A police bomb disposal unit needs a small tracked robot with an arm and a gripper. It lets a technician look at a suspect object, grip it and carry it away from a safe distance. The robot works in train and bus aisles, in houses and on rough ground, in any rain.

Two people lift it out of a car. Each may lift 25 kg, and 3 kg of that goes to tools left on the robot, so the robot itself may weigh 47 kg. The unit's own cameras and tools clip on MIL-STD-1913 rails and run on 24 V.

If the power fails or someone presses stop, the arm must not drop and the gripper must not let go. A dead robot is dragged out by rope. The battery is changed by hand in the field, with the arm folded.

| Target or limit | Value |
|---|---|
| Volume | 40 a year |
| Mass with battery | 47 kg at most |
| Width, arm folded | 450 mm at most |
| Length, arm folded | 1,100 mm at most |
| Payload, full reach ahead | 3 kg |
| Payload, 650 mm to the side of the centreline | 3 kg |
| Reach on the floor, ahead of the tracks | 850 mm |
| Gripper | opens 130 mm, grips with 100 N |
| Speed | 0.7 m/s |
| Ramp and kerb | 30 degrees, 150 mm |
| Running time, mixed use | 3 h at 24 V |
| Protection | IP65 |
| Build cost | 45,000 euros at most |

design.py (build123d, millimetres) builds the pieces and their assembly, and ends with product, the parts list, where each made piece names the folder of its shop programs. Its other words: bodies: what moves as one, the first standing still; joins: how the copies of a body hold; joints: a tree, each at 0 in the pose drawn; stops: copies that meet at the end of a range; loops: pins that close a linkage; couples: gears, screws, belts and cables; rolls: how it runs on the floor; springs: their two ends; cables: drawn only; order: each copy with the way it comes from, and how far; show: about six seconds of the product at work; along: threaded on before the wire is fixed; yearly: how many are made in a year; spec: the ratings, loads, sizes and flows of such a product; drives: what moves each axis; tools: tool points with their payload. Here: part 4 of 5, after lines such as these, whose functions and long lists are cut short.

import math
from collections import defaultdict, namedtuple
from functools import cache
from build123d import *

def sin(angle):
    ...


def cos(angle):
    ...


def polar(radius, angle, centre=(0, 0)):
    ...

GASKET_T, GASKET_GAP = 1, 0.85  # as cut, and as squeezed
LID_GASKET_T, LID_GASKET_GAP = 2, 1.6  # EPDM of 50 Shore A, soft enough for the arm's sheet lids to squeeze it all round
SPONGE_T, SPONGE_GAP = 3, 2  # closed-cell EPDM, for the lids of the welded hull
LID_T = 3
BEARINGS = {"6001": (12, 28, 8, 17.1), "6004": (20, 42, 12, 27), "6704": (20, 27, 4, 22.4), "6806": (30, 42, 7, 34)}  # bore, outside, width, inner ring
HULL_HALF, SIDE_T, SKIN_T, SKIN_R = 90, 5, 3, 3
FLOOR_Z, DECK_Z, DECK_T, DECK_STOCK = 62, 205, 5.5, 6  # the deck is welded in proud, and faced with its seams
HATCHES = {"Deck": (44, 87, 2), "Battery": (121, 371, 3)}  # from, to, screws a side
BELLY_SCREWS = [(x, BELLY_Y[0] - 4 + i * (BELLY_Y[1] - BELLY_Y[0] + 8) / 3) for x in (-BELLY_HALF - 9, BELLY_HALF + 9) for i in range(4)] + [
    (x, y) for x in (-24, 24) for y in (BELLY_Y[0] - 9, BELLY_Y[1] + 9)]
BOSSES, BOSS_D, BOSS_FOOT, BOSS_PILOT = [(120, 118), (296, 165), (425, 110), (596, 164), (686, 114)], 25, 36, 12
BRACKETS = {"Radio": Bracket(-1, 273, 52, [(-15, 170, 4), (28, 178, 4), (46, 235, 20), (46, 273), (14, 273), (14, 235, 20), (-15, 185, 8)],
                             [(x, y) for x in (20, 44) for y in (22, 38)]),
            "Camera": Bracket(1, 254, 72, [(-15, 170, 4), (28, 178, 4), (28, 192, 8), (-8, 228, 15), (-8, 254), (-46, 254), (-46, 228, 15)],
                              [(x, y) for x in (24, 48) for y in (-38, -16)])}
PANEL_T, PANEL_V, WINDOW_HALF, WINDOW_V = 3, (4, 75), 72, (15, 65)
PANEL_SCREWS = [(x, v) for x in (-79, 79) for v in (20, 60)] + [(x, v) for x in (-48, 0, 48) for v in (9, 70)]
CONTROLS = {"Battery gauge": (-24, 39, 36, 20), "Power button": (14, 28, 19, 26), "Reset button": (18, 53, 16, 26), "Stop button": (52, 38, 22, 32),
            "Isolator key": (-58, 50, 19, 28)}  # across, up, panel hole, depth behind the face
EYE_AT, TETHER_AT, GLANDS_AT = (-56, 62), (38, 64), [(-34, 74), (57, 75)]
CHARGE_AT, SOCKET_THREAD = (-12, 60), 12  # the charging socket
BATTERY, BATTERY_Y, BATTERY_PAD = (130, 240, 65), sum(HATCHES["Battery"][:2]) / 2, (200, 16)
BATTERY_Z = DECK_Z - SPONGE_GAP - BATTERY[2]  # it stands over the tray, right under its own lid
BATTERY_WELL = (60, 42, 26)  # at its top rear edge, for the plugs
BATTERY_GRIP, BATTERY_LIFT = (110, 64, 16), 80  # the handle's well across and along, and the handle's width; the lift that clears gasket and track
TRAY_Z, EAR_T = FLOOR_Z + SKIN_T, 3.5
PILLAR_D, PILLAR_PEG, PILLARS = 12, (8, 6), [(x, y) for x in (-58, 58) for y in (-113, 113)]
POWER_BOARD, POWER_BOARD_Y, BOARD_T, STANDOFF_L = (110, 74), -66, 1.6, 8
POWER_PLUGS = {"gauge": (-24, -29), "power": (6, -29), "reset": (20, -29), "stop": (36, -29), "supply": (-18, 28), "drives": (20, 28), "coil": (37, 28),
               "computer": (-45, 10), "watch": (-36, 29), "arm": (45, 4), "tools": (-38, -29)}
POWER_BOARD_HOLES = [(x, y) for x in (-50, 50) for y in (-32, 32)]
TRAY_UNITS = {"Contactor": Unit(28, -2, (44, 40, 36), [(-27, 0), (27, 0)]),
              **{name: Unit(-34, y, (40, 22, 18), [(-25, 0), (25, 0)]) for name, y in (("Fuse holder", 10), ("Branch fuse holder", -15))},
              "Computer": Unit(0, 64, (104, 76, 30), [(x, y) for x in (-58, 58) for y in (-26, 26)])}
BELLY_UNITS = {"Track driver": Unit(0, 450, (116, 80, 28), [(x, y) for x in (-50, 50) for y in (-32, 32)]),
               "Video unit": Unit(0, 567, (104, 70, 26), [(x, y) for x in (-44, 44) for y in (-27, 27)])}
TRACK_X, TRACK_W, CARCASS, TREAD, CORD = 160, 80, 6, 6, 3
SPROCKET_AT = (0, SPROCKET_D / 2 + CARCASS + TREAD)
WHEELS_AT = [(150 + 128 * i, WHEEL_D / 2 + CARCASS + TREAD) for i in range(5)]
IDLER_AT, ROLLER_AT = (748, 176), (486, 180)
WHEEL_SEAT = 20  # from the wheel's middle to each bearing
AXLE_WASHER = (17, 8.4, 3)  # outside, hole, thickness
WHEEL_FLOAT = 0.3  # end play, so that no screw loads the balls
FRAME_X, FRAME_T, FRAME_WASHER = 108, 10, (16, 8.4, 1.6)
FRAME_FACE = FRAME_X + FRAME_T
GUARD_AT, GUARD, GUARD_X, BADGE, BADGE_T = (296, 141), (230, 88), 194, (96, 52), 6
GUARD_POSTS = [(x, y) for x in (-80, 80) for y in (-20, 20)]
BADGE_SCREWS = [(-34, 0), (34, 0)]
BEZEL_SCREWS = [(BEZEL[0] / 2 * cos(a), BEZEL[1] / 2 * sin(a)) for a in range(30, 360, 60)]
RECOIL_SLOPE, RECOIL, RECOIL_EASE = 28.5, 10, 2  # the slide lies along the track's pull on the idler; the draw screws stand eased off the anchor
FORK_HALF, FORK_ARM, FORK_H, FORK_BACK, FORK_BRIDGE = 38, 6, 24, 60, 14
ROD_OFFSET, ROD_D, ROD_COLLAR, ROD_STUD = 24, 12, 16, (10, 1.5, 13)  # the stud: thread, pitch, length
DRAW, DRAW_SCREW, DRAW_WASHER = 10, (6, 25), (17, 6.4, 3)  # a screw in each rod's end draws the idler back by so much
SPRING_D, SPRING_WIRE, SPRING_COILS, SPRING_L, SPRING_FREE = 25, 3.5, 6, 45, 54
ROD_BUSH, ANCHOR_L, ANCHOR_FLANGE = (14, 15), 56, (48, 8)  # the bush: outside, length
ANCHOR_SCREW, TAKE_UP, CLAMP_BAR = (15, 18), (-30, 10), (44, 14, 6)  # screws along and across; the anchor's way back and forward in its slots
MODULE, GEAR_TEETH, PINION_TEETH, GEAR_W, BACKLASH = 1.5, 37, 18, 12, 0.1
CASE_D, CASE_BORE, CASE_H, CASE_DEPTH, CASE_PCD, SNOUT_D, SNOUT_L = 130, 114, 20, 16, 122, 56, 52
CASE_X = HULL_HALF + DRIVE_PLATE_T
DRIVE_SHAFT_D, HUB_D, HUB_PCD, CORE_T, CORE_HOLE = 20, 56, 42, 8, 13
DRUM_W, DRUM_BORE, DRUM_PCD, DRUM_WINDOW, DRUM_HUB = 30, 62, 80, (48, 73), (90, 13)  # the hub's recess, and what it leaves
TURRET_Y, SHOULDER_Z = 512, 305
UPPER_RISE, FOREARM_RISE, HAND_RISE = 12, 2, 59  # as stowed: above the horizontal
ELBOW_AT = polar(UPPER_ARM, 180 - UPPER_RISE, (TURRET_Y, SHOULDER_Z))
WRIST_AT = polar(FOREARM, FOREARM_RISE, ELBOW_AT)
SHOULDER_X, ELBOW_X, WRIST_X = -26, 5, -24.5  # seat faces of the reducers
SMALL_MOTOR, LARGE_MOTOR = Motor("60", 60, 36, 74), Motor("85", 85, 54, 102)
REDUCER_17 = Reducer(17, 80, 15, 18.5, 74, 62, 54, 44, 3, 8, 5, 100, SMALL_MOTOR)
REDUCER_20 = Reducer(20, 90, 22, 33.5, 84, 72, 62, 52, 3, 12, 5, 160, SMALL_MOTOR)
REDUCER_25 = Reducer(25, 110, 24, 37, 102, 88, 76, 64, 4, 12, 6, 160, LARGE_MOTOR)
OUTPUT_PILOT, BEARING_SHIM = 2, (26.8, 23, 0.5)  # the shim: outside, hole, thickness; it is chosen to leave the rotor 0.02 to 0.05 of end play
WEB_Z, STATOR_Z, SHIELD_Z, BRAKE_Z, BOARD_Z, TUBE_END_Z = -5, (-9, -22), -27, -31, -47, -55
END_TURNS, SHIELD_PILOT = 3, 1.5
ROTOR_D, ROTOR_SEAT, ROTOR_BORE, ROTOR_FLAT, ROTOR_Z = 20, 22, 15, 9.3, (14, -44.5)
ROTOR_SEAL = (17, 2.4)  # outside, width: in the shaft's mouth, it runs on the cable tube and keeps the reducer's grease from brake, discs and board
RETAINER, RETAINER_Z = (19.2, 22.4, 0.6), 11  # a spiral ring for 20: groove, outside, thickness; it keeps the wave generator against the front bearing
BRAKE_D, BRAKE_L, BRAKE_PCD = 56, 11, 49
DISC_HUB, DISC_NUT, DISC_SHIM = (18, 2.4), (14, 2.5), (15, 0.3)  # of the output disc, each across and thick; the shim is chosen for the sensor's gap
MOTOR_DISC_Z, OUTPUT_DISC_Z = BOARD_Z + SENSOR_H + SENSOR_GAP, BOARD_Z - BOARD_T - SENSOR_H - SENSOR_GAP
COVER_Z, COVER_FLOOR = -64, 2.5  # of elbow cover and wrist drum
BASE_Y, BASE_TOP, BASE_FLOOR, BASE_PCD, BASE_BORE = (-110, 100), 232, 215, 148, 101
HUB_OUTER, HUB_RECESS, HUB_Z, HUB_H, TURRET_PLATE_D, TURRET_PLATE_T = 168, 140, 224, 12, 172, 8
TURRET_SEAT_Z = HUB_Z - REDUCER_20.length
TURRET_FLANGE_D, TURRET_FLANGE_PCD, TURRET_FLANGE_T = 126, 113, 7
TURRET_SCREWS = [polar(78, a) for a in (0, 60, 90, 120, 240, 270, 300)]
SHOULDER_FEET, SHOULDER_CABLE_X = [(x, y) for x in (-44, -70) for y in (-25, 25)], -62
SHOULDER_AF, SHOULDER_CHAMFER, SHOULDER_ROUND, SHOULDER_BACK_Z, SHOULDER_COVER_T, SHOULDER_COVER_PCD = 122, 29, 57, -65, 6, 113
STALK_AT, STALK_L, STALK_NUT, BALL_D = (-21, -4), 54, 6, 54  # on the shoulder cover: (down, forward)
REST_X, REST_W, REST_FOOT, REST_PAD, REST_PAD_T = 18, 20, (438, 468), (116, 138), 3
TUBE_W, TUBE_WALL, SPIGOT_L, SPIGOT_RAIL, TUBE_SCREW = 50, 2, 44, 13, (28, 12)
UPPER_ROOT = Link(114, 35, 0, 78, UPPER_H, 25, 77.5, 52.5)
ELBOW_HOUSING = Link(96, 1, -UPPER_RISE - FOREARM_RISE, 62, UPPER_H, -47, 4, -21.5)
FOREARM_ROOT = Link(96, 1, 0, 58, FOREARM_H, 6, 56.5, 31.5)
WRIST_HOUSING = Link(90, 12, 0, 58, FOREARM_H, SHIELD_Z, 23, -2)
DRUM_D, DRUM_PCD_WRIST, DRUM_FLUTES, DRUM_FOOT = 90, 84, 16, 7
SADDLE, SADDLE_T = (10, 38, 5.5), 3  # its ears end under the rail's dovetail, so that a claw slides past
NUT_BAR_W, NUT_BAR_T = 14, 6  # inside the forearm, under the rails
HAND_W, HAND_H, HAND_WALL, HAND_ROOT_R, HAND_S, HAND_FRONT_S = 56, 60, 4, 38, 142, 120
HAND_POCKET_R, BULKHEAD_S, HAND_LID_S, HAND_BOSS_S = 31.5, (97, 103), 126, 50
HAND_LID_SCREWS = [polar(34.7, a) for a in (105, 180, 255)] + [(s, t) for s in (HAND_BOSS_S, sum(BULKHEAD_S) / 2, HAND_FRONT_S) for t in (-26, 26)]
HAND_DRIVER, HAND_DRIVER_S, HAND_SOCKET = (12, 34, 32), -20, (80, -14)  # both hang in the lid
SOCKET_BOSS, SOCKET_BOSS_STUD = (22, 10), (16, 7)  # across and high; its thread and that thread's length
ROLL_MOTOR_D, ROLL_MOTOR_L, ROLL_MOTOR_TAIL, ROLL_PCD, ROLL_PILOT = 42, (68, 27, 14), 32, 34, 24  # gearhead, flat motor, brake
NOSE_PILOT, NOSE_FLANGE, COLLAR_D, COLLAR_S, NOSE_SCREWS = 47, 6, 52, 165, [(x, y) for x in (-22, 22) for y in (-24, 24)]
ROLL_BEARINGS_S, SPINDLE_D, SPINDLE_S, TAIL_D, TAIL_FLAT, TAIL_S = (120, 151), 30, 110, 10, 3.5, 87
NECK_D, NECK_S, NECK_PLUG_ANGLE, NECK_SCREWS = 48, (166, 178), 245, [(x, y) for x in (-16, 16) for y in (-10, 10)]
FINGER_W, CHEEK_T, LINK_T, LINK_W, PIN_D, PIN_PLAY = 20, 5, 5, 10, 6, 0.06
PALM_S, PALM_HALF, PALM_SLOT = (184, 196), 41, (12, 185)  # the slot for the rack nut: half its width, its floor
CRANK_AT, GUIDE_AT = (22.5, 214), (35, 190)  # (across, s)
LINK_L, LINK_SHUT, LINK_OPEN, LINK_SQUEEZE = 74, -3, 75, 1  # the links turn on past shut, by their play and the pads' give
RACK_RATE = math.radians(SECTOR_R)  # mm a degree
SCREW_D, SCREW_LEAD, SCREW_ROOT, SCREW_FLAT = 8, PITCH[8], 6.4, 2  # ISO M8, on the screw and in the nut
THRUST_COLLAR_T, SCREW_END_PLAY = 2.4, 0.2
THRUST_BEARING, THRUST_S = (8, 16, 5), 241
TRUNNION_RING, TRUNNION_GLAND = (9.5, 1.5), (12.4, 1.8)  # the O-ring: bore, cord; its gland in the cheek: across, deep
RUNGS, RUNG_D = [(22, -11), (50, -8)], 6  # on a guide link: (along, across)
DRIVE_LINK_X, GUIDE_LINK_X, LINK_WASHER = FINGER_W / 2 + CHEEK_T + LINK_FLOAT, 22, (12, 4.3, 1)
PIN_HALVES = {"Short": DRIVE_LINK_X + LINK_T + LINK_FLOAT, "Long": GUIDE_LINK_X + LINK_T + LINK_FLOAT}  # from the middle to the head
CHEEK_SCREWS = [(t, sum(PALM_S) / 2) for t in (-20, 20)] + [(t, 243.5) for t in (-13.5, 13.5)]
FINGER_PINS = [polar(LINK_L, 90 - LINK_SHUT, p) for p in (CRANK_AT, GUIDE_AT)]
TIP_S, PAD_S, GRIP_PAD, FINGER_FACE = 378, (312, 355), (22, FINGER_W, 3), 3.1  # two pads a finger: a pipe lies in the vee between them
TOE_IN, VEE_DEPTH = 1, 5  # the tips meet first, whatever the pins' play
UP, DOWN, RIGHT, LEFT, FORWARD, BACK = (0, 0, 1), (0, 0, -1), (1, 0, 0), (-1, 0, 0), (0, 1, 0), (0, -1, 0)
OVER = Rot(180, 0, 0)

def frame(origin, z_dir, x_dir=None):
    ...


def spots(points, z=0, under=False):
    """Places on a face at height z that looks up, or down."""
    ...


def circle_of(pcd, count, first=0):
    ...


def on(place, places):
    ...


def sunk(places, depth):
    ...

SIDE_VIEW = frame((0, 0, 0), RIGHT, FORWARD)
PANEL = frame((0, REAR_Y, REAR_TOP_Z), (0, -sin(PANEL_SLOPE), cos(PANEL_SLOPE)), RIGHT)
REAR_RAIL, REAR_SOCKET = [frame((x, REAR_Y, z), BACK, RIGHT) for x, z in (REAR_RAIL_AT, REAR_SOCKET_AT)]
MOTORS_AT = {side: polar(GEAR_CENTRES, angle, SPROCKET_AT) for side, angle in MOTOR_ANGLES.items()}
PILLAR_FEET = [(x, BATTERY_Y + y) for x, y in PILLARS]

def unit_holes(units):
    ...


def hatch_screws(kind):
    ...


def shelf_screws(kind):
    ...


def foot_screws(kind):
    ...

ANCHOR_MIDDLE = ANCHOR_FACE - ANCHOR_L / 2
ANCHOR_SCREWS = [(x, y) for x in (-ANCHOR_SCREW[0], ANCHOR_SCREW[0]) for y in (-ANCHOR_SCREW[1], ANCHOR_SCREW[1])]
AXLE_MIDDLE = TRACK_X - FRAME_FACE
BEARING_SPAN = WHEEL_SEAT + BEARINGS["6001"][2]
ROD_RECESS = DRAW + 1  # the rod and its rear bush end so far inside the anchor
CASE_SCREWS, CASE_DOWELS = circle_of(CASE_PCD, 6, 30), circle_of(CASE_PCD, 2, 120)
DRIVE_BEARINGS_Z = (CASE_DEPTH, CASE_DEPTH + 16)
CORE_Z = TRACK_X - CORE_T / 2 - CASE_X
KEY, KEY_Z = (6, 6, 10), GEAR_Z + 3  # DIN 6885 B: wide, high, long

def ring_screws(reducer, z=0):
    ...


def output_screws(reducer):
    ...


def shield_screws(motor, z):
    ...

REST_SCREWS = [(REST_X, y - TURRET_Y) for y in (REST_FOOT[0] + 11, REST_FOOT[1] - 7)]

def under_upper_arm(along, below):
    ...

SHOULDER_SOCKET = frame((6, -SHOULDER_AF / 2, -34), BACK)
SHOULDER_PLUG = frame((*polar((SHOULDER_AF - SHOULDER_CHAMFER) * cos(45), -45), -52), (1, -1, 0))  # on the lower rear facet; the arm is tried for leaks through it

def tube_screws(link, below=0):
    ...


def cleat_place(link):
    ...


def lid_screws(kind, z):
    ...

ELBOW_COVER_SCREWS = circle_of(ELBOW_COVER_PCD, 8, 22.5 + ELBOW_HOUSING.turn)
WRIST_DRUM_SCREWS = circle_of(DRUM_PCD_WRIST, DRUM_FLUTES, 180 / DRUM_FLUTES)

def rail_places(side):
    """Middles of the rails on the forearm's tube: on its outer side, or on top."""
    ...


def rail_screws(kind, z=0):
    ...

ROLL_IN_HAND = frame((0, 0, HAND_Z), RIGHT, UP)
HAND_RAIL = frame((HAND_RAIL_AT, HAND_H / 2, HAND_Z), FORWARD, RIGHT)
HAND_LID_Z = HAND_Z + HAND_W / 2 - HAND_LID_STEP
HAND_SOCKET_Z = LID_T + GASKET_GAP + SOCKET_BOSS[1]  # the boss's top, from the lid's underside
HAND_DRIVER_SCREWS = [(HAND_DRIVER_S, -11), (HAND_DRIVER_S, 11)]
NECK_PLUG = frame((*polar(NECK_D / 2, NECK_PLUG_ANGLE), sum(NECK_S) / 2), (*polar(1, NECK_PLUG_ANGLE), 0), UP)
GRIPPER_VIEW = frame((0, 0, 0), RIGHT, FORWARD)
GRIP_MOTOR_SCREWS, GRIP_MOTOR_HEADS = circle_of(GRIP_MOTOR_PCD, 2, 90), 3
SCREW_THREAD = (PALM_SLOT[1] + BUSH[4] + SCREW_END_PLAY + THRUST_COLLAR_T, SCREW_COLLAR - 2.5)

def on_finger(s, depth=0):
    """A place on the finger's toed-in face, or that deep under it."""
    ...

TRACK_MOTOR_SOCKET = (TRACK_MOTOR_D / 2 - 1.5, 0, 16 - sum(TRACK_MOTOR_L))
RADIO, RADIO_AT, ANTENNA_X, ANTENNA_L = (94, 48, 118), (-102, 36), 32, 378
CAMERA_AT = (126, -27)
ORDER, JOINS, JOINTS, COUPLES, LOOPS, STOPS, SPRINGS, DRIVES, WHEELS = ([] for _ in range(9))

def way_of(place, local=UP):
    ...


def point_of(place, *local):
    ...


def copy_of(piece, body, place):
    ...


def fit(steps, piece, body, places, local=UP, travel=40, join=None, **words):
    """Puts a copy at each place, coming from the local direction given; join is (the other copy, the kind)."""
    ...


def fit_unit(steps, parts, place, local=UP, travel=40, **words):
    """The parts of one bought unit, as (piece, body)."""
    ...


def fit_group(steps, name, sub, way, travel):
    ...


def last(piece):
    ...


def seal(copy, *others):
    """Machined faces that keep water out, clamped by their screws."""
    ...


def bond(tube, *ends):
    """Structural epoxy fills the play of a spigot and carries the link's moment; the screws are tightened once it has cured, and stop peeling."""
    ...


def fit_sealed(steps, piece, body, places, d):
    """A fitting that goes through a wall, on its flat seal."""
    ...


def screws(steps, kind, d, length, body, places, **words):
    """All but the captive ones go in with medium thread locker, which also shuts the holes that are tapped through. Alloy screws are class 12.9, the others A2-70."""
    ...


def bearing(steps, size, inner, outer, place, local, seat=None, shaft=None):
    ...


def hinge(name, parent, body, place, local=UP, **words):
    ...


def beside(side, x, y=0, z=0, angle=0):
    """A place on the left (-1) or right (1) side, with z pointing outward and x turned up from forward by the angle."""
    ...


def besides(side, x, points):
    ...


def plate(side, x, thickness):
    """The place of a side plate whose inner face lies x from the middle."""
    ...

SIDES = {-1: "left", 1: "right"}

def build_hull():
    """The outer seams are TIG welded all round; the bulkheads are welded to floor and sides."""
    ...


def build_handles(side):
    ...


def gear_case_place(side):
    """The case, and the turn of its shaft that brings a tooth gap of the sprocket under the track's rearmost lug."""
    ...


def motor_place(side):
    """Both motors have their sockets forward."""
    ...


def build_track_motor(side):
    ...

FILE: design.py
def build_final_drive(side, drive_plate, by, small):
    name, (case, turn) = SIDES[side], gear_case_place(side)
    sprocket, pinion, ratio, shaft = f"{name} sprocket", f"{name} pinion", GEAR_TEETH / PINION_TEETH, case * Rot(0, 0, turn)
    gears = []
    housing = fit(gears, "Gear case", "hull", case)
    bearing(gears, "6004", sprocket, "hull", case * Pos(0, 0, DRIVE_BEARINGS_Z[0]), DOWN, housing)
    fit(gears, "Bearing spacer", sprocket, case * Pos(0, 0, DRIVE_BEARINGS_Z[0] + BEARINGS["6004"][2]))
    bearing(gears, "6004", sprocket, "hull", case * Pos(0, 0, DRIVE_BEARINGS_Z[1]), UP, housing)
    fit(gears, "Drive seal", "hull", case * Pos(0, 0, SNOUT_L - 7), join=(housing, "press"))
    fit(gears, "Drive shaft", sprocket, shaft, UP, 70)
    fit(gears, "Key", sprocket, shaft, DOWN)
    large = fit(gears, "Drive gear", sprocket, shaft, DOWN)
    fit(gears, "Gear washer", sprocket, shaft * Pos(0, 0, KEY_Z - 2.2), DOWN)
    screws(gears, "Button", 6, 16, sprocket, shaft * Pos(0, 0, KEY_Z - 2.2) * OVER)
    fit_group(ORDER, f"{name} gear case", gears, (side, 0, 0), 40)
    seal(drive_plate, housing, f"Hull side-{list(SIDES).index(side) + 1}")
    screws(ORDER, "Cap", 4, 25, "hull", on(case, spots(CASE_SCREWS, CASE_H)))

    wheel, core = [], shaft * Pos(0, 0, CORE_Z)
    teeth_ring = fit(wheel, "Sprocket core", sprocket, core)
    for face in (core * Pos(0, 0, CORE_T), core * Rot(0, 180, 0)):
        drum = fit(wheel, "Sprocket drum", sprocket, face)
        fit(wheel, "Drum sleeve", sprocket, on(face, spots(circle_of(DRUM_PCD, 3))), join=(drum, "press"))
        screws(wheel, "Cap", 5, 20, sprocket, on(face, spots(circle_of(DRUM_PCD, 3), DRUM_HUB[1])))
    fit_group(ORDER, f"{name} sprocket wheel", wheel, (side, 0, 0), 60)
    screws(ORDER, "Cap", 5, 14, sprocket, on(core, spots(circle_of(HUB_PCD, 6, 30), CORE_T)))

    hinge(f"{name} track", "hull", sprocket, Pos(side * TRACK_X, *SPROCKET_AT), LEFT)
    hinge(f"{name} motor", "hull", pinion, Pos(side * CASE_X, *MOTORS_AT[side]), LEFT)
    COUPLES.append({"follows": f"{name} motor", "drive": f"{name} track", "ratio": -ratio, "between": [small, large]})
    DRIVES.append({"joint": f"{name} track", "by": by, "rated": 20, "peak": 55, "speed": 570, "brake": True})
    return teeth_ring


def build_wheel(piece, body, carrier, middle):
    steps = []
    wheel = fit(steps, piece, body, middle)
    for face in (middle, middle * OVER):
        bearing(steps, "6001", carrier, body, face * Pos(0, 0, WHEEL_SEAT), UP, wheel)
    hinge(body, carrier, body, Pos(middle.position), LEFT)
    return steps, wheel


def build_running_gear(side, sprocket):
    name, steps, wheels = SIDES[side], [], {}
    fit(steps, "Track frame", "hull", plate(side, FRAME_X, FRAME_T))
    fork, idler, slide = f"{name} fork", f"{name} idler", frame((side * TRACK_X, *IDLER_AT), (0, -sin(RECOIL_SLOPE), cos(RECOIL_SLOPE)), (0, cos(RECOIL_SLOPE), sin(RECOIL_SLOPE)))
    middle, tensioner = beside(side, TRACK_X, *IDLER_AT), []
    fit(tensioner, "Idler fork", fork, slide)
    sub, wheels[idler] = build_wheel("Road wheel", idler, fork, middle)
    fit(sub, "Idler spacer", fork, [face * Pos(0, 0, BEARING_SPAN) for face in (middle, middle * OVER)])
    fit_group(tensioner, f"{idler} on its bearings", sub, way_of(slide, RIGHT), 70)
    fit(tensioner, "Idler pin", fork, middle, UP, 100)
    fit(tensioner, "Clip 9", fork, [face * Pos(0, 0, FORK_HALF + 0.12) for face in (middle, middle * OVER)], LEFT, 25)
    rods = [slide * frame((-FORK_BACK, y, 0), LEFT) for y in (-ROD_OFFSET, ROD_OFFSET)]
    rod = fit(tensioner, "Recoil rod", fork, rods)[0]  # on high-strength thread locker, to 25 N m: the collar stays shut up to 39 N m of bending
    for place, spring in zip(rods, fit(tensioner, "Recoil spring", fork, rods, UP, 90)):
        SPRINGS.append({"copy": spring, "from": [fork, point_of(place, 0, 0, 0)], "to": ["hull", point_of(place, 0, 0, SPRING_L)]})
    sub, block = [], slide * Pos(ANCHOR_MIDDLE, 0, 0) * (OVER if side < 0 else Pos())
    anchor = fit(sub, "Rod anchor", "hull", block)
    fit(sub, "Rod bush", "hull", [block * frame((x, y, 0), way) for x, way in ((ROD_RECESS - ANCHOR_L / 2, LEFT), (ANCHOR_L / 2, RIGHT)) for y in (-ROD_OFFSET, ROD_OFFSET)],
        join=(anchor, "press"))
    fit_group(tensioner, f"{name} anchor with its bushes", sub, way_of(slide, LEFT), 70)
    washer = fit(tensioner, "Draw washer", fork, sunk(rods, -SPRING_L - ANCHOR_L - RECOIL_EASE))[0]
    fit(tensioner, "Draw screw", fork, sunk(rods, -SPRING_L - ANCHOR_L - RECOIL_EASE - DRAW_WASHER[2]))
    fit_group(steps, f"{name} tensioner", tensioner, (side, 0, 0), 40)
    fit(steps, "Clamp bar", "hull", [block * frame((0, AXLE_MIDDLE + FRAME_T, way * ANCHOR_SCREW[1]), FORWARD, RIGHT) for way in (-1, 1)])
    screws(steps, "Cap", 6, 25, "hull", [block * frame((x, AXLE_MIDDLE - ANCHOR_FLANGE[1], z), BACK) for x, z in ANCHOR_SCREWS])
    JOINTS.append({"name": f"{name} recoil", "type": "slide", "on": "hull", "moves": fork, "at": point_of(slide, 0, 0, 0), "axis": way_of(slide, LEFT), "range": [-RECOIL_EASE, RECOIL]})
    STOPS.extend([{"joint": f"{name} recoil", "at": -RECOIL_EASE, "between": [washer, anchor]}, {"joint": f"{name} recoil", "at": RECOIL, "between": [rod, anchor]}])

    for i, at in enumerate(WHEELS_AT + [ROLLER_AT]):
        piece, body = ("Return roller", f"{name} roller") if at is ROLLER_AT else ("Road wheel", f"{name} wheel {i + 1}")
        inner, outer = beside(side, FRAME_X, *at) * OVER, beside(side, TRACK_X + BEARING_SPAN + WHEEL_FLOAT, *at)
        fit(steps, "Stub axle", "hull", beside(side, FRAME_FACE, *at))
        sub, wheels[body] = build_wheel(piece, body, "hull", beside(side, TRACK_X, *at))
        fit_group(steps, f"{body} on its bearings", sub, (side, 0, 0), 80)
        for end in (inner, outer):
            fit(steps, "Axle washer", "hull", end)
            screws(steps, "Button", 8, 16, "hull", end * Pos(0, 0, AXLE_WASHER[2]))

    posts = [(GUARD_AT[0] + y, GUARD_AT[1] + z) for y, z in GUARD_POSTS]
    fit(steps, "Guard post", "hull", besides(side, FRAME_FACE, posts))
    screws(steps, "Button", 5, 20, "hull", [p * OVER for p in besides(side, FRAME_X, posts)])
    fit_group(ORDER, f"{name} track frame", steps, (side, 0, 0), 120)
    fit(ORDER, "Washer M8", "hull", besides(side, FRAME_FACE, BOSSES), travel=10)
    screws(ORDER, "Button", 8, 25, "hull", besides(side, FRAME_FACE + FRAME_WASHER[2], BOSSES))
    # The endless track goes over the wheels with the anchor right back and the idler drawn back by its screws, which frees 70 mm of it where the lugs need 63
    cord = fit(ORDER, "Track cord", "hull", Pos(side * TRACK_X, 0, 0) * SIDE_VIEW, in_place="wound")
    track = fit(ORDER, "Track", "hull", Pos(side * TRACK_X, 0, 0) * SIDE_VIEW, join=(cord, "overmould"), in_place="wound")
    COUPLES.extend({"follows": body, "drive": f"{name} track", "between": [wheel, sprocket], "belt": track} for body, wheel in wheels.items())
    WHEELS.append([f"{name} track", sprocket])
    guard = beside(side, GUARD_X, *GUARD_AT)
    fit(ORDER, "Side guard", "hull", guard)
    screws(ORDER, "Button", 5, 12, "hull", on(guard, spots(GUARD_POSTS, SKIN_T)))
    fit(ORDER, "Guard bezel", "hull", guard * Pos(0, 0, SKIN_T))
    screws(ORDER, "Button", 3, 6, "hull", on(guard, spots(BEZEL_SCREWS, 2 * SKIN_T)))
    fit(ORDER, "Side boss", "hull", guard * Pos(0, 0, SKIN_T))
    screws(ORDER, "Button", 3, 6, "hull", on(guard, spots(BADGE_SCREWS, SKIN_T + BADGE_T - 3)))


def build_joint(steps, name, place, link, reducer, housing, fixed, moving, local, travel, drive):
    """Motor, brake, encoder, driver and reducer in a housing that is there."""
    motor, rotor, size = reducer.motor, f"{name} rotor", reducer.size
    front, _ = bearing(steps, "6704", rotor, fixed, place * Pos(0, 0, WEB_Z), DOWN, housing)
    stator = fit(steps, f"Stator {motor.name}", fixed, place, DOWN, 70, join=(housing, "glue"))
    sub = []
    shaft = fit(sub, "Rotor shaft", rotor, place)
    fit(sub, "Rotor seal", rotor, place * Pos(0, 0, ROTOR_Z[0] - ROTOR_SEAL[1]), join=(shaft, "press"))
    magnets = fit(sub, f"Rotor {motor.name}", rotor, place, DOWN, join=(shaft, "glue"))
    rear = place * Pos(0, 0, SHIELD_Z + SHIELD_PILOT - BEARINGS["6704"][2])
    bearing(sub, "6704", rotor, fixed, rear, DOWN, shaft=shaft)
    fit_group(steps, f"{name} rotor on its shaft", sub, way_of(place, DOWN), 90)
    sub = []
    fit(sub, "Small end shield" if motor is SMALL_MOTOR else "Large end shield", fixed, place)
    fit(sub, "Bearing shim", fixed, rear * Pos(0, 0, -BEARING_SHIM[2]))
    fit_group(steps, f"{name} end shield", sub, way_of(place, DOWN), 50)
    if motor is LARGE_MOTOR:
        screws(steps, "Cap", 3, 10, fixed, on(place, shield_screws(motor, BRAKE_Z)))
    spacers = on(place, shield_screws(SMALL_MOTOR, BRAKE_Z))
    fit(steps, "Hex spacer" if motor is SMALL_MOTOR else "Short hex spacer", fixed, spacers)
    fit_unit(steps, [("Brake", fixed), ("Brake disc", rotor)], place, DOWN)
    screws(steps, "Cap", 2.5, 12, fixed, on(place, spots(circle_of(BRAKE_PCD, 3, 90), BRAKE_Z - BRAKE_L + 3, under=True)))
    fit(steps, "Motor encoder ring", rotor, place, DOWN, join=(shaft, "press"))
    fit(steps, "Driver board", fixed, place * Pos(0, 0, BOARD_Z) * OVER)
    screws(steps, "Cap", 2.5, 6, fixed, sunk(spacers, BOARD_Z - BRAKE_Z - BOARD_T))
    unit = [copy_of(f"Wave generator {size}", rotor, place), copy_of(f"Reducer {size} output", moving, link), copy_of(f"Reducer {size} ring", fixed, place)]
    steps.append({"put": unit, "from": way_of(place), "travel": 50})
    fit(steps, "Retaining ring", rotor, place * Pos(0, 0, RETAINER_Z + 0.02), in_place="wound")
    JOINS.append([front, shaft, "press"])
    seal(unit[2], housing)
    screws(steps, "Alloy", reducer.screw, {17: 22, 20: 30, 25: 32}[size], fixed, on(place, ring_screws(reducer, reducer.ring)))
    hinge(name, fixed, moving, place, local, range=travel)
    hinge(f"{name} motor", fixed, rotor, place, local)
    COUPLES.append({"follows": f"{name} motor", "drive": name, "ratio": reducer.ratio + 1, "between": unit[:2], "unit": True})
    DRIVES.append({"joint": name, "by": [stator, magnets], **dict(zip(("rated", "peak", "speed"), drive)), "brake": True})


def start_link(piece, body, place, reducer):
    """A link's root with its cable tube, which cures on a mandrel so that it runs true in the rotor."""
    steps = []
    root = fit(steps, piece, body, place)
    seal(root, last(f"Reducer {reducer.size} output"))
    tube = fit(steps, f"Cable tube {reducer.size}", body, place, DOWN, join=(root, "glue"))
    fit(steps, "Cable bush", body, place * Pos(0, 0, reducer.length + reducer.floor), join=(tube, "glue"))
    return steps


def mount_link(steps, body, place, reducer):
    fit_group(ORDER, body + " link", steps, way_of(place), 110)
    screws(ORDER, "Alloy", reducer.screw, 4 * reducer.screw, body, on(place, output_screws(reducer)))
    fit(ORDER, "Disc shim", body, place * Pos(0, 0, OUTPUT_DISC_Z), DOWN, 20)
    fit(ORDER, "Output encoder ring", body, place, DOWN, 20)
    fit(ORDER, "Disc nut", body, place * Pos(0, 0, OUTPUT_DISC_Z - DISC_HUB[1]) * OVER, UP, 20)  # on thread locker, before the cores are threaded


def close_link(kind, link, body, place):
    face = place * Pos(0, 0, link.z1)
    fit(ORDER, f"{kind} gasket", body, face)
    fit(ORDER, f"{kind} lid", body, face * Pos(0, 0, LID_GASKET_GAP))
    screws(ORDER, "Button", 3, 10, body, on(face, lid_screws(kind, LID_GASKET_GAP + LID_T)))


def fit_cleat(steps, link, body, place):
    fit(steps, "Cable cleat", body, place * cleat_place(link))
    screws(steps, "Button", 3, 8, body, place * cleat_place(link) * Pos(0, 0, 3))


TURRET = Pos(0, TURRET_Y, TURRET_SEAT_Z)
SHOULDER = frame((SHOULDER_X, TURRET_Y, SHOULDER_Z), RIGHT, DOWN)
UPPER = frame((SHOULDER_X, TURRET_Y, SHOULDER_Z), RIGHT, (0, -cos(UPPER_RISE), sin(UPPER_RISE)))
ELBOW = frame((ELBOW_X, *ELBOW_AT), LEFT, (0, cos(UPPER_RISE), -sin(UPPER_RISE)))
FORE = frame((ELBOW_X, *ELBOW_AT), LEFT, (0, cos(FOREARM_RISE), sin(FOREARM_RISE)))
WRIST = frame((WRIST_X, *WRIST_AT), RIGHT, (0, -cos(FOREARM_RISE), -sin(FOREARM_RISE)))
HAND = frame((WRIST_X, *WRIST_AT), RIGHT, (0, cos(HAND_RISE), sin(HAND_RISE)))
ROLL = HAND * ROLL_IN_HAND
STALK = SHOULDER * Pos(*STALK_AT, SHOULDER_BACK_Z - GASKET_GAP - SHOULDER_COVER_T) * OVER


def build_turret():
    middle = Pos(0, TURRET_Y)
    fit(ORDER, "Turret gasket", "hull", middle * Pos(0, 0, DECK_Z))
    fit(ORDER, "Turret base", "hull", middle)
    screws(ORDER, "Cap", 6, 16, "hull", on(middle, spots(circle_of(BASE_PCD, 8, 22.5), BASE_FLOOR)))
    steps = []
    build_joint(steps, "turret", TURRET, TURRET, REDUCER_20, fit(steps, "Turret housing", "hull", TURRET), "hull", "turret", UP, [-170, 170], (40, 120, 20))
    fit_group(ORDER, "turret drive", steps, UP, 110)
    seal("Turret base-1", "Turret housing-1")
    screws(ORDER, "Sunk", 5, 14, "hull", on(middle, spots(circle_of(TURRET_FLANGE_PCD, 6), BASE_FLOOR + TURRET_FLANGE_T)))
    fit(ORDER, "Turret seal", "hull", middle * Pos(0, 0, (BASE_FLOOR + TURRET_FLANGE_T + HUB_Z) / 2))  # greased; it keeps the well's water off the reducer, which lies below the drain
    mount_link(start_link("Turret hub", "turret", TURRET, REDUCER_20), "turret", TURRET, REDUCER_20)

    steps, top = [], middle * Pos(0, 0, HUB_Z + HUB_H)
    housing = fit(steps, "Shoulder housing", "turret", SHOULDER)
    fit_sealed(steps, "Accessory socket", "turret", [SHOULDER * SHOULDER_SOCKET], SOCKET_THREAD)
    screws(steps, "Sealing", 4, 10, "turret", SHOULDER * SHOULDER_PLUG)
    build_joint(steps, "shoulder", SHOULDER, UPPER, REDUCER_25, housing, "turret", "upper arm", DOWN, [0, 180], (130, 229, 12))
    seal(fit(steps, "Turret plate", "turret", top, DOWN), "Turret hub-1", "Shoulder housing-1")
    screws(steps, "Sunk", 6, 16, "turret", on(top, spots(SHOULDER_FEET, under=True)))
    fit_group(ORDER, "shoulder drive", steps, UP, 40)
    screws(ORDER, "Cap", 5, 14, "turret", on(top, spots(TURRET_SCREWS, TURRET_PLATE_T - 5)))
    rest = fit(ORDER, "Arm rest", "turret", Pos(REST_X, 0, 0) * SIDE_VIEW, FORWARD)
    screws(ORDER, "Button", 4, 10, "turret", on(top, spots(REST_SCREWS, TURRET_PLATE_T + SKIN_T)))
    pad = frame((REST_X, *under_upper_arm(REST_PAD[0], REST_PAD_T)), way_of(UPPER, BACK), way_of(UPPER, RIGHT))
    fit(ORDER, "Rest pad", "turret", pad, join=(rest, "glue"))


def build_upper_arm():
    body = "upper arm"
    steps = start_link("Upper arm root", body, UPPER, REDUCER_25)
    fit(steps, "Upper arm tube", body, UPPER * Pos(UPPER_ROOT.neck, 0, UPPER_ROOT.tube_z), RIGHT, 60)
    screws(steps, "Button", 5, 12, body, on(UPPER, tube_screws(UPPER_ROOT)))
    sub = []
    build_joint(sub, "elbow", ELBOW, FORE, REDUCER_20, fit(sub, "Elbow housing", body, ELBOW), body, "forearm", DOWN, [0, 180], (65, 120, 15))
    fit_cleat(sub, ELBOW_HOUSING, body, ELBOW)
    fit_group(steps, "elbow drive", sub, way_of(UPPER, RIGHT), 60)
    bond("Upper arm tube-1", "Upper arm root-1", "Elbow housing-1")
    screws(steps, "Button", 5, 12, body, on(ELBOW, tube_screws(ELBOW_HOUSING)))
    mount_link(steps, body, UPPER, REDUCER_25)
    close_link("Upper arm", UPPER_ROOT, body, UPPER)
    cover = SHOULDER * Pos(0, 0, SHOULDER_BACK_Z - GASKET_GAP)
    fit(ORDER, "Shoulder gasket", "turret", SHOULDER * Pos(0, 0, SHOULDER_BACK_Z - GASKET_T), DOWN)
    fit(ORDER, "Shoulder cover", "turret", cover, DOWN)
    screws(ORDER, "Cap", 3, 12, "turret", on(cover, spots(circle_of(SHOULDER_COVER_PCD, 8, 22.5), 2 - SHOULDER_COVER_T, under=True)))
    stalk = fit(ORDER, "Camera stalk", "turret", STALK)
    fit(ORDER, "Camera nut", "turret", STALK * Pos(0, 0, STALK_L - STALK_NUT))
    seal(stalk, "Shoulder cover-1", fit(ORDER, "Ball camera", "turret", frame(point_of(STALK, 0, 0, STALK_L), LEFT, UP)))


def build_forearm():
    body, box = "forearm", FORE * Pos(FOREARM_ROOT.neck, 0, FOREARM_ROOT.tube_z)
    steps = start_link("Forearm root", body, FORE, REDUCER_20)
    fit_cleat(steps, FOREARM_ROOT, body, FORE)
    wall = fit(steps, "Forearm tube", body, box, RIGHT, 60)
    fit(steps, "Rail nut bar", body, [box * rail_places(outer)[0] * Pos(0, 0, -TUBE_WALL - NUT_BAR_T) for outer in (True, False)], RIGHT, 360, join=(wall, "glue"))
    screws(steps, "Button", 5, 12, body, on(FORE, tube_screws(FOREARM_ROOT)))
    sub = []
    straight = FOREARM_RISE - HAND_RISE
    build_joint(sub, "wrist", WRIST, HAND, REDUCER_17, fit(sub, "Wrist housing", body, WRIST), body, "hand", UP, [straight - 90, straight + 90], (21, 37, 50))
    fit_group(steps, "wrist drive", sub, way_of(FORE, RIGHT), 60)
    bond(wall, "Forearm root-1", "Wrist housing-1")
    screws(steps, "Button", 5, 12, body, on(WRIST, tube_screws(WRIST_HOUSING)))
    for rail, lift in [(box * p, SADDLE_T * outer) for outer in (True, False) for p in rail_places(outer)]:
        if lift:
            fit(steps, "Rail saddle", body, on(rail, rail_screws("Long")))
        fit(steps, "Long rail", body, rail * Pos(0, 0, lift))
        screws(steps, "Button", 4, 14 if lift else 10, body, on(rail, rail_screws("Long", lift + 3)))
    mount_link(steps, body, FORE, REDUCER_20)
    close_link("Forearm", FOREARM_ROOT, body, FORE)
    fit(ORDER, "Elbow gasket", "upper arm", ELBOW * Pos(0, 0, ELBOW_HOUSING.z0 - GASKET_T), DOWN)
    fit(ORDER, "Elbow cover", "upper arm", ELBOW, DOWN)
    screws(ORDER, "Cap", 3, 20, "upper arm", on(ELBOW, spots(ELBOW_COVER_SCREWS, COVER_Z + 4, under=True)))

def build_hand():
    mount_link(start_link("Wrist link", "hand", HAND, REDUCER_17), "hand", HAND, REDUCER_17)
    fit(ORDER, "Wrist gasket", "forearm", WRIST * Pos(0, 0, SHIELD_Z - GASKET_T), DOWN)
    fit(ORDER, "Wrist drum", "forearm", WRIST, DOWN)
    screws(ORDER, "Cap", 3, 14, "forearm", on(WRIST, spots(WRIST_DRUM_SCREWS, SHIELD_Z - GASKET_GAP - DRUM_FOOT, under=True)))
    by = fit_unit(ORDER, [("Roll motor", "hand"), ("Roll motor hub", "palm")], ROLL * Pos(0, 0, BULKHEAD_S[0]), path=[way_of(ROLL, (0, 0, -3)), [70, 0, 0]])
    fit(ORDER, "Slip ring", "hand", ROLL * Pos(0, 0, BULKHEAD_S[1]), UP, 70)
    screws(ORDER, "Cap", 3, 16, "hand", on(ROLL, spots(circle_of(ROLL_PCD, 4), BULKHEAD_S[1] + 2)))
    steps = []
    nose = fit(steps, "Roll nose", "hand", ROLL)
    rear, front = (ROLL * Pos(0, 0, s) for s in ROLL_BEARINGS_S)
    inner, _ = bearing(steps, "6806", "palm", "hand", front, UP, nose)
    fit(steps, "Roll seal", "hand", ROLL * Pos(0, 0, COLLAR_S - 5), join=(nose, "press"))
    spindle = fit(steps, "Roll spindle", "palm", ROLL, UP, 110, join=(inner, "press"))  # a sleeve through the empty rear seat backs the front bearing's inner ring
    bearing(steps, "6806", "palm", "hand", rear, DOWN, nose, spindle)  # pressed on both rings at once, with the spindle standing on its neck
    fit(steps, "Ring nut", "palm", ROLL * Pos(0, 0, ROLL_BEARINGS_S[0] - 7), DOWN, 60)  # turned until the bearings have no play
    sub = []
    palm = fit(sub, "Palm", "palm", ROLL)
    grip_motor = [copy_of("Grip motor", "palm", ROLL * Pos(0, 0, NECK_S[1])), copy_of("Grip motor hub", "lead screw", ROLL * Pos(0, 0, NECK_S[1]))]
    sub.append({"put": grip_motor, "from": way_of(ROLL, DOWN), "travel": 20})
    screws(sub, "Cap", 2.5, 12, "palm", on(ROLL, spots(GRIP_MOTOR_SCREWS, PALM_SLOT[1] - GRIP_MOTOR_HEADS)))
    fit(sub, "Screw bush", "palm", ROLL * Pos(0, 0, PALM_SLOT[1]), join=(palm, "press"))
    fit_group(steps, "palm with its motor", sub, way_of(ROLL), 80)
    seal(palm, spindle)
    screws(steps, "Sunk", 4, 12, "palm", on(ROLL, spots(NECK_SCREWS, PALM_S[0])))
    screws(steps, "Set", 4, 6, "palm", ROLL * NECK_PLUG)
    fit(steps, "Slip ring rotor", "palm", ROLL, DOWN, join=(spindle, "glue"))  # the grip motor's wires are drawn through bare, and soldered to it
    seal(nose, "Wrist link-1")
    fit_group(ORDER, "roll spindle in its nose", steps, way_of(ROLL), 90)
    screws(ORDER, "Cap", 4, 12, "hand", on(ROLL, spots(NOSE_SCREWS, HAND_S + NOSE_FLANGE - 2)))
    steps, lid = [], HAND * Pos(0, 0, HAND_LID_Z + LID_GASKET_GAP)
    fit(ORDER, "Hand gasket", "hand", HAND * Pos(0, 0, HAND_LID_Z))
    fit(steps, "Hand lid", "hand", lid)
    fit(steps, "Hand driver", "hand", lid, DOWN)
    screws(steps, "Sealing", 3, 8, "hand", on(lid, spots(HAND_DRIVER_SCREWS, LID_T)))
    fit_sealed(steps, "Socket boss", "hand", on(lid, spots([HAND_SOCKET], LID_T)), SOCKET_BOSS_STUD[0])
    fit(steps, "Panel nut M16", "hand", on(lid, spots([HAND_SOCKET], under=True)))
    fit_sealed(steps, "Accessory socket", "hand", on(lid, spots([HAND_SOCKET], HAND_SOCKET_Z)), SOCKET_THREAD)
    fit_group(ORDER, "hand lid with its driver", steps, RIGHT, 45)
    screws(ORDER, "Button", 3, 10, "hand", on(lid, spots(HAND_LID_SCREWS, LID_T)))
    fit(ORDER, "Short rail", "hand", HAND * HAND_RAIL)
    screws(ORDER, "Button", 4, 8, "hand", on(HAND * HAND_RAIL, rail_screws("Short", 3)))
    hinge("wrist roll", "hand", "palm", ROLL * Pos(0, 0, NECK_S[0]))
    DRIVES.append({"joint": "wrist roll", "by": by, "rated": 12, "peak": 18, "speed": 30, "brake": True})
    return grip_motor


def build_gripper(motor):
    steps, lean, swing = [], 90 - LINK_SHUT, [-LINK_SQUEEZE, LINK_OPEN - LINK_SHUT]
    screw, nut = fit(steps, "Lead screw", "lead screw", ROLL), fit(steps, "Rack nut", "rack", ROLL, DOWN, 55)
    fit(steps, "Thrust collar", "lead screw", ROLL * Pos(0, 0, SCREW_THREAD[0] - THRUST_COLLAR_T), DOWN, join=(screw, "glue"))  # on retaining compound
    fit_group(ORDER, "lead screw with its nut", steps, way_of(ROLL), 30)
    fit_unit(ORDER, [("Thrust shaft washer", "lead screw"), ("Thrust race", "palm")], ROLL * Pos(0, 0, THRUST_S))
    views = {"lower": ROLL * GRIPPER_VIEW, "upper": ROLL * Rot(0, 0, 180) * GRIPPER_VIEW}
    pinions = [fit(ORDER, "Sector pinion", f"{name} crank", view * Pos(*CRANK_AT) * Rot(0, 0, lean), path=[way_of(view, (50, 0, 0))]) for name, view in views.items()]
    housing = fit(ORDER, "Gripper housing", "palm", ROLL, UP, 60)
    seal(housing, "Palm-1", "Cheek-1", "Cheek-2")
    for view in views.values():
        fit(ORDER, "Cheek", "palm", view * Pos(0, 0, FINGER_W / 2))
        screws(ORDER, "Sunk", 4, 12, "palm", on(view, spots(CHEEK_SCREWS, FINGER_W / 2 + CHEEK_T)))
    for name, view in views.items():
        crank, guide, finger = f"{name} crank", f"{name} guide", f"{name} finger"
        both = lambda place, x: [face * Pos(0, 0, x) for face in (place, place * OVER)]
        flat = lambda place, x: [place * Pos(0, 0, z) for z in (x, -x - LINK_T)]
        hub, pivot = view * Pos(*CRANK_AT) * Rot(0, 0, lean), view * Pos(*GUIDE_AT) * Rot(0, 0, lean)
        fit(ORDER, "Trunnion seal", "palm", both(hub, FINGER_W / 2 + CHEEK_T - TRUNNION_GLAND[1] + TRUNNION_RING[1] / 2))
        fit(ORDER, "Drive link", crank, both(hub, DRIVE_LINK_X))
        fit(ORDER, "Washer M4", crank, both(hub, DRIVE_LINK_X + LINK_T))
        screws(ORDER, "Button", 4, 8, crank, both(hub, DRIVE_LINK_X + LINK_T + LINK_WASHER[2]))
        steps = []
        tip = fit(steps, "Finger", finger, view)
        fit(steps, "Grip pad", finger, [view * Pos(*on_finger(s)) * Rot(0, 0, TOE_IN) * frame((0, 0, 0), LEFT, FORWARD) for s in PAD_S], join=(tip, "glue"))
        for place, local in zip(flat(view, FINGER_W / 2), (UP, DOWN)):
            fit(steps, "Finger plate", finger, place, local)
        fit_group(ORDER, f"{finger} with its plates", steps, way_of(view, RIGHT), 80)
        knuckle, tail = (view * Pos(*p) for p in FINGER_PINS)
        for place, body in ((pivot, "palm"), (tail, finger)):
            fit(ORDER, "Link spacer", body, both(place, FINGER_W / 2 + CHEEK_T))
        steps = []
        fit(steps, "Rung", guide, on(pivot, spots(RUNGS)))
        for place, local in zip(flat(pivot, GUIDE_LINK_X), (UP, DOWN)):
            fit(steps, "Guide link", guide, place, local)
        screws(steps, "Button", 3, 12, guide, [end for rung in on(pivot, spots(RUNGS)) for end in both(rung, GUIDE_LINK_X + LINK_T)])
        fit_group(ORDER, f"{guide} ladder", steps, way_of(view, RIGHT), 60)
        for kind, place, body in (("Short", knuckle, finger), ("Long", tail, finger), ("Long", pivot, "palm")):
            fit(ORDER, f"{kind} link pin", body, place, DOWN, 70)
            fit(ORDER, "Clip 4", body, frame(point_of(place, 0, 0, PIN_HALVES[kind] + 0.12), way_of(view), way_of(view, LEFT)), LEFT, 25)
        hinge("grip" if name == "lower" else crank, "palm", crank, hub, DOWN, range=swing)
        hinge(guide, "palm", guide, pivot, DOWN, range=swing)
        hinge(finger, crank, finger, knuckle, UP, range=swing)
        LOOPS.append({"between": [finger, guide], "at": point_of(tail, 0, 0, 0), "axis": way_of(tail)})
    JOINTS.append({"name": "rack", "type": "slide", "on": "palm", "moves": "rack", "at": point_of(ROLL, 0, 0, CRANK_AT[1]), "axis": way_of(ROLL), "range": [RACK_RATE * a for a in swing]})
    hinge("lead screw", "palm", "lead screw", ROLL * Pos(0, 0, CRANK_AT[1]))
    STOPS.append({"joint": "grip", "at": swing[1], "between": [nut, housing]})
    COUPLES.append({"follows": "rack", "drive": "grip", "ratio": RACK_RATE, "between": [nut, pinions[0]]})
    COUPLES.append({"follows": "upper crank", "drive": "rack", "ratio": 1 / RACK_RATE, "between": [pinions[1], nut]})
    COUPLES.append({"follows": "lead screw", "drive": "rack", "ratio": -360 / SCREW_LEAD, "between": [screw, nut]})
    # 120 N a finger asks 1400 N of the screw and 1 N m of the motor; with a lead of 3.2 degrees the screw holds by itself
    DRIVES.append({"joint": "grip", "by": motor, "rated": 18, "peak": 24, "speed": 24, "brake": False})


DECK_TOP = DECK_Z + LID_T
TRAY = Pos(0, BATTERY_Y, TRAY_Z)
RADIO_PLACE, CAMERA_PLACE = Pos(*RADIO_AT, BRACKETS["Radio"].top), Pos(*CAMERA_AT, BRACKETS["Camera"].top)
TAG = beside(-1, CASE_X + 1, -36, 165)


def build_electrics():
    steps, board = [], TRAY * Pos(0, POWER_BOARD_Y, STANDOFF_L)
    tray = fit(steps, "Board tray", "hull", TRAY)
    fit(steps, "Standoff", "hull", on(board, spots(POWER_BOARD_HOLES, -STANDOFF_L)), DOWN, join=(tray, "press"))
    fit(steps, "Power board", "hull", board)
    screws(steps, "Cap", 3, 6, "hull", on(board, spots(POWER_BOARD_HOLES, BOARD_T)))
    for name, unit in TRAY_UNITS.items():
        fit(steps, name, "hull", TRAY * Pos(unit.x, unit.y, SKIN_T) * Rot(0, 0, 180))
        screws(steps, "Cap", 3, 6, "hull", on(TRAY, spots(unit_holes([unit]), SKIN_T + EAR_T)))
    fit_group(ORDER, "board tray", steps, UP, 150)
    fit(ORDER, "Battery pillar", "hull", on(TRAY, spots(PILLARS, SKIN_T)), UP, 150)
    screws(ORDER, "Sealing", 5, 16, "hull", spots(PILLAR_FEET, FLOOR_Z, under=True))

    steps, face = [], PANEL * Pos(0, 0, SPONGE_GAP + PANEL_T)
    fit(ORDER, "Panel gasket", "hull", PANEL)
    fit(ORDER, "Gasket stop", "hull", on(PANEL, spots(PANEL_SCREWS)))
    fit(steps, "Switch panel", "hull", PANEL * Pos(0, 0, SPONGE_GAP))
    for name, (x, v, d, _) in CONTROLS.items():
        fit_sealed(steps, name, "hull", [face * Pos(x, v)], d)
        fit(steps, f"Panel nut M{d}", "hull", face * Pos(x, v, -PANEL_T) * OVER)
    fit_group(ORDER, "switch panel", steps, way_of(PANEL), 45)
    screws(ORDER, "Sealing", 3, 8, "hull", on(face, spots(PANEL_SCREWS)))
    fit(ORDER, "Key tag", "hull", TAG, in_place="tied")

    steps = []
    for kind in HATCHES:
        fit(ORDER, f"{kind} gasket", "hull", Pos(0, 0, DECK_Z - SPONGE_GAP), join=("Deck frame-1", "glue"))
    cover = fit(steps, "Deck cover", "hull", Pos(0, 0, DECK_TOP - LID_T))
    seal(cover, fit(steps, "Eye bolt", "hull", Pos(*EYE_AT, DECK_TOP)))
    fit(steps, "Lock nut M8", "hull", spots([EYE_AT], DECK_TOP - LID_T, under=True))
    for piece, nut, points in (("Gland", "Gland nut", GLANDS_AT), ("Tether socket", "Panel nut M12", [TETHER_AT]), ("Charge socket", "Panel nut M12", [CHARGE_AT])):
        fit_sealed(steps, piece, "hull", spots(points, DECK_TOP), SOCKET_THREAD)
        fit(steps, nut, "hull", spots(points, DECK_TOP - LID_T, under=True))
    fit_group(ORDER, "deck cover", steps, UP, 50)
    screws(ORDER, "Button", 4, 10, "hull", spots(hatch_screws("Deck"), DECK_TOP))


def build_radio_and_camera():
    for kind, unit, place in (("Radio", "Radio", RADIO_PLACE), ("Camera", "Rear camera", CAMERA_PLACE)):
        steps, side = [], BRACKETS[kind].side
        bracket = frame((side * HULL_HALF, 0, 0), (0, -side, 0), (side, 0, 0))
        fit(steps, f"{kind} bracket", "hull", bracket)
        fit(steps, unit, "hull", place)
        screws(steps, "Cap", 4, 12, "hull", on(bracket, shelf_screws(kind)))
        fit_group(ORDER, f"{kind.lower()} on its bracket", steps, UP, 130)
        screws(ORDER, "Button", 5, 12, "hull", on(bracket, foot_screws(kind)))
    fit(ORDER, "Antenna", "hull", on(RADIO_PLACE, spots([(-ANTENNA_X, 0), (ANTENNA_X, 0)], RADIO[2])))


def close_hull():
    """Until now, all plugs were in reach through the two large hatches."""
    steps, top = [], FLOOR_Z - SPONGE_GAP
    lid = fit(steps, "Belly lid", "hull", Pos(0, 0, top - LID_T))
    fit(steps, "Belly gasket", "hull", Pos(0, 0, top), join=(lid, "glue"))
    fit(steps, "Gasket stop", "hull", spots(BELLY_SCREWS, top))
    for name, unit in BELLY_UNITS.items():
        fit(steps, name, "hull", Pos(unit.x, unit.y, top))
        screws(steps, "Sealing", 4, 10, "hull", spots(unit_holes([unit]), top - LID_T, under=True))
    fit_group(ORDER, "belly lid with its units", steps, DOWN, 45)
    screws(ORDER, "Sunk", 3, 8, "hull", spots(BELLY_SCREWS, top - LID_T, under=True))

    # The battery is changed by hand, under the stowed arm: up, and straight out over the left track, 12 mm above the gasket and 12 under the arm
    fit(ORDER, "Battery", "hull", Pos(0, BATTERY_Y, BATTERY_Z), path=[[0, 0, BATTERY_LIFT], [-300, 0, 0]])
    steps = []
    lid = fit(steps, "Battery lid", "hull", Pos(0, 0, DECK_Z))
    fit(steps, "Battery pad", "hull", [Pos(x, BATTERY_Y - BATTERY_PAD[0] / 2, DECK_Z - SPONGE_T) * Rot(0, 0, 90) for x in (-50, 50)], DOWN, join=(lid, "glue"))
    ORDER.extend([{"group": "battery lid", "steps": steps}, {"put": ["@battery lid"], "path": [[0, 0, 18], [-300, 0, 0]]}])
    screws(ORDER, "Captive", 4, 14, "hull", spots(hatch_screws("Battery"), DECK_TOP))


build_hull()
MOTOR_PLATES = {side: build_track_motor(side) for side in SIDES}
for side in SIDES:
    build_handles(side)
build_electrics()
build_radio_and_camera()
for side in SIDES:
    build_running_gear(side, build_final_drive(side, *MOTOR_PLATES[side]))
build_turret()
build_upper_arm()
build_forearm()
build_gripper(build_hand())
close_hull()


# Each lead ends in a keyed plug and is tied down beside it; the plugs' shells and the ties aren't drawn
# In the arm, wires are threaded with their crimped contacts bare, and then clicked into the shells.
BEND = 3.1  # radius of a cable's bends, in its diameters
CABLES, HULL = [], Pos()
RED, SHEATH, YELLOW = "#c0281e plastic", "black rubber", "#e0c81e plastic"
ARM_CABLE, THIN_LEAD, MAIN_WIRE, BOARD_WIRE, SIGNAL_CABLE, DATA_CABLE, MOTOR_CABLE, COILED_LEAD = 5, 1.5, 4.5, 3.5, 3, 4, 7, 3.5
CORE, CORE_PITCH = 2, 2.2  # the arm's bus: 24 V, 0 V, CAN and video, loose, so that each takes a joint's turn as a slight bend
# Each lead to the belly lid has a loose loop, so that the lid comes down 130 mm with its plugs in
LOOP_ENDS, NOSE_LOOP = {"Track driver": 463, "Video unit": 610}, [(572, 102), (572, 188), (600, 188), (600, 102), (640, 102)]
COIL_FROM, COIL_TO, COIL_R, COIL_TURNS = (33, -61, 284), (76, -76, 262), 12, 6


def through(body, place, *corners):
    return [(body, (place * Pos(*corner)).position) for corner in corners]


def in_hull(*corners):
    return through("hull", HULL, *corners)


def laid(d, corners):
    """Points with their directions: straight from corner to corner, and round each on the bend's radius."""
    ways = [(b[1] - a[1]).normalized() for a, b in zip(corners, corners[1:])]
    points = [(*corners[0], ways[0])]
    for (body, corner), before, after in zip(corners[1:], ways, ways[1:]):
        half, radius = before.get_angle(after) / 2, BEND * d
        reach = radius * sin(half) / cos(half)
        if half < 2:
            points.append((body, corner, before + after))
        else:
            middle = corner + (after - before).normalized() * radius * (1 / cos(half) - 1)
            points += [(body, corner - before * reach, before), *[(body, middle, before + after)] * (half > 20), (body, corner + after * reach, after)]
    return points + [(*corners[-1], ways[-1])]


def lay(d, finish, points):
    CABLES.append({"d": d, "finish": finish, "through": [[body, [round(v, 3) for v in at], [round(v, 4) for v in way.normalized()]] for body, at, way in points]})


def cable(d, *runs, finish=SHEATH):
    lay(d, finish, laid(d, sum(runs, [])))


def bus(*runs):
    """Four loose cores, side by side round the same corners."""
    corners = sum(runs, [])
    ways = [(b[1] - a[1]).normalized() for a, b in zip(corners, corners[1:])]
    start = Plane(origin=(0, 0, 0), x_dir=ways[0].cross(ways[1]), z_dir=ways[0])
    for angle, finish in zip(range(45, 360, 90), (RED, SHEATH, YELLOW, SHEATH)):
        offset, core = start.from_local_coords(polar(CORE_PITCH / math.sqrt(2), angle)), []
        for (body, corner), before, after in zip(corners, ways[:1] + ways, ways + ways[-1:]):
            offset -= before * offset.dot(before + after) / before.dot(before + after)
            core.append((body, corner + offset))
        cable(CORE, core, finish=finish)


def plug(name, z=None, across=0):
    """A plug of the power board, or the place above it at height z."""
    x, y = POWER_PLUGS[name]
    return x + across, BATTERY_Y + POWER_BOARD_Y + y, z or TRAY_Z + STANDOFF_L + BOARD_T


def terminal(name, across=0):
    """On the forward side of a control, behind the panel."""
    x, v, d, depth = CONTROLS[name]
    return point_of(PANEL, x + across, v + math.sqrt((d / 2 - 1) ** 2 - across ** 2), SPONGE_GAP + GASKET_GAP + PANEL_T + 6 - depth)


def belly_socket(name, x, z):
    """Down from that height into the socket on top of a unit of the belly lid."""
    unit = BELLY_UNITS[name]
    return [(x, unit.y - unit.size[1] / 2 + 8, height) for height in (z, FLOOR_Z - SPONGE_GAP + unit.size[2] + 5)]


def belly_loop(name, x, high, low):
    """Forward past that socket, down and back to it: slack for lowering the belly lid."""
    return [(x, LOOP_ENDS[name], high), (x, LOOP_ENDS[name], low), *belly_socket(name, x, low)]


def computer_socket(x, y):
    """Forward out of the computer's socket, as far as y."""
    unit = TRAY_UNITS["Computer"]
    return [(x, along, TRAY_Z + SKIN_T + 13) for along in (BATTERY_Y + unit.y + unit.size[1] / 2 + 5, y)]


def battery_socket(x, y):
    """Backward out of the battery's well, as far as y."""
    return [(x, along, BATTERY_Z + BATTERY[2] - 14) for along in (BATTERY_Y - BATTERY[1] / 2 + BATTERY_WELL[1] - 8, y)]


def lay_power():
    main, branch = (BATTERY_Y + TRAY_UNITS[name].y for name in ("Fuse holder", "Branch fuse holder"))
    cable(MAIN_WIRE, in_hull(*battery_socket(-6, 108), (-30, 108, 109), (-30, main, 109), (-30, main, 86)), finish=RED)  # to the fuse
    cable(MAIN_WIRE, in_hull((-54, main, 79), (-71, main, 79), (-71, 200, 140), (-71, 90, 160), (-62, 46, 181), terminal("Isolator key", -4)), finish=RED)
    cable(MAIN_WIRE, in_hull(terminal("Isolator key", 4), (-54, 40, 181), (-12, 84, 108.5), (-12, 236, 108.5), (6, 236, 98)), finish=RED)  # to the contactor
    cable(MAIN_WIRE, in_hull((50, 256, 96), (72, 256, 96), (72, 378, 100), (22, 378, 100), (22, 382, 160), *belly_loop("Track driver", 22, 160, 120)), finish=RED)
    cable(MAIN_WIRE, in_hull(*battery_socket(16, 112), (71, 112, 160), (71, 378, 170), (14, 378, 170), *belly_loop("Track driver", 14, 166, 120)))
    cable(MAIN_WIRE, in_hull((6, branch, 80), (-14, branch, 80)), finish=RED)  # from the contactor's input to the board's fuse
    cable(BOARD_WIRE, in_hull((-26, branch + 4, 86), (-26, branch + 4, 98), plug("supply", 98, 2.5), plug("supply", across=2.5)), finish=RED)
    cable(BOARD_WIRE, in_hull(*battery_socket(4, 118), (plug("supply", across=-2.5)[0], 118, 101), plug("supply", 101, -2.5), plug("supply", across=-2.5)))
    cable(DATA_CABLE, in_hull((*CHARGE_AT, DECK_TOP + GASKET_GAP - 9), (*CHARGE_AT, 184), *battery_socket(-21, 116)[::-1]))  # two cores, for charging
    cable(SIGNAL_CABLE, in_hull(plug("tools"), plug("tools", 94), (-38, 106, 94), (-38, 106, 68), (-54, 8, 68), (-54, -14, 86),
                                point_of(REAR_SOCKET, 0, 0, GASKET_GAP - 9)))  # along the floor, under the right motor
    for name, d, across in (("drives", BOARD_WIRE, -2), ("drives", BOARD_WIRE, 2), ("coil", SIGNAL_CABLE, 0)):
        cable(d, in_hull(plug(name, across=across), plug(name, 98, across), (plug(name, across=across)[0], 224, 98)), finish=RED if name == "drives" else SHEATH)
    for side in SIDES:  # phases, brake and encoder of a track motor, from its tail at the far side
        socket = motor_place(side) * Pos(TRACK_MOTOR_SOCKET)
        cable(MOTOR_CABLE, through("hull", socket, (0, 0, 0), (26, 0, 0)),
              in_hull((-side * 80.5, 130, 120), (-side * 80.5, 374, 120), (-side * 36, 376, 160), *belly_loop("Track driver", -side * 36, 160, 116)))
    for name, control, across in (("gauge", "Battery gauge", 0), ("power", "Power button", -7), ("reset", "Reset button", 0), ("stop", "Stop button", 0)):
        x, y, z = terminal(control, across)
        cable(SIGNAL_CABLE, in_hull(plug(name), plug(name, 94), (POWER_PLUGS[name][0], 98, 94), (POWER_PLUGS[name][0], 90, 172), (x, 42, z), (x, y, z)))
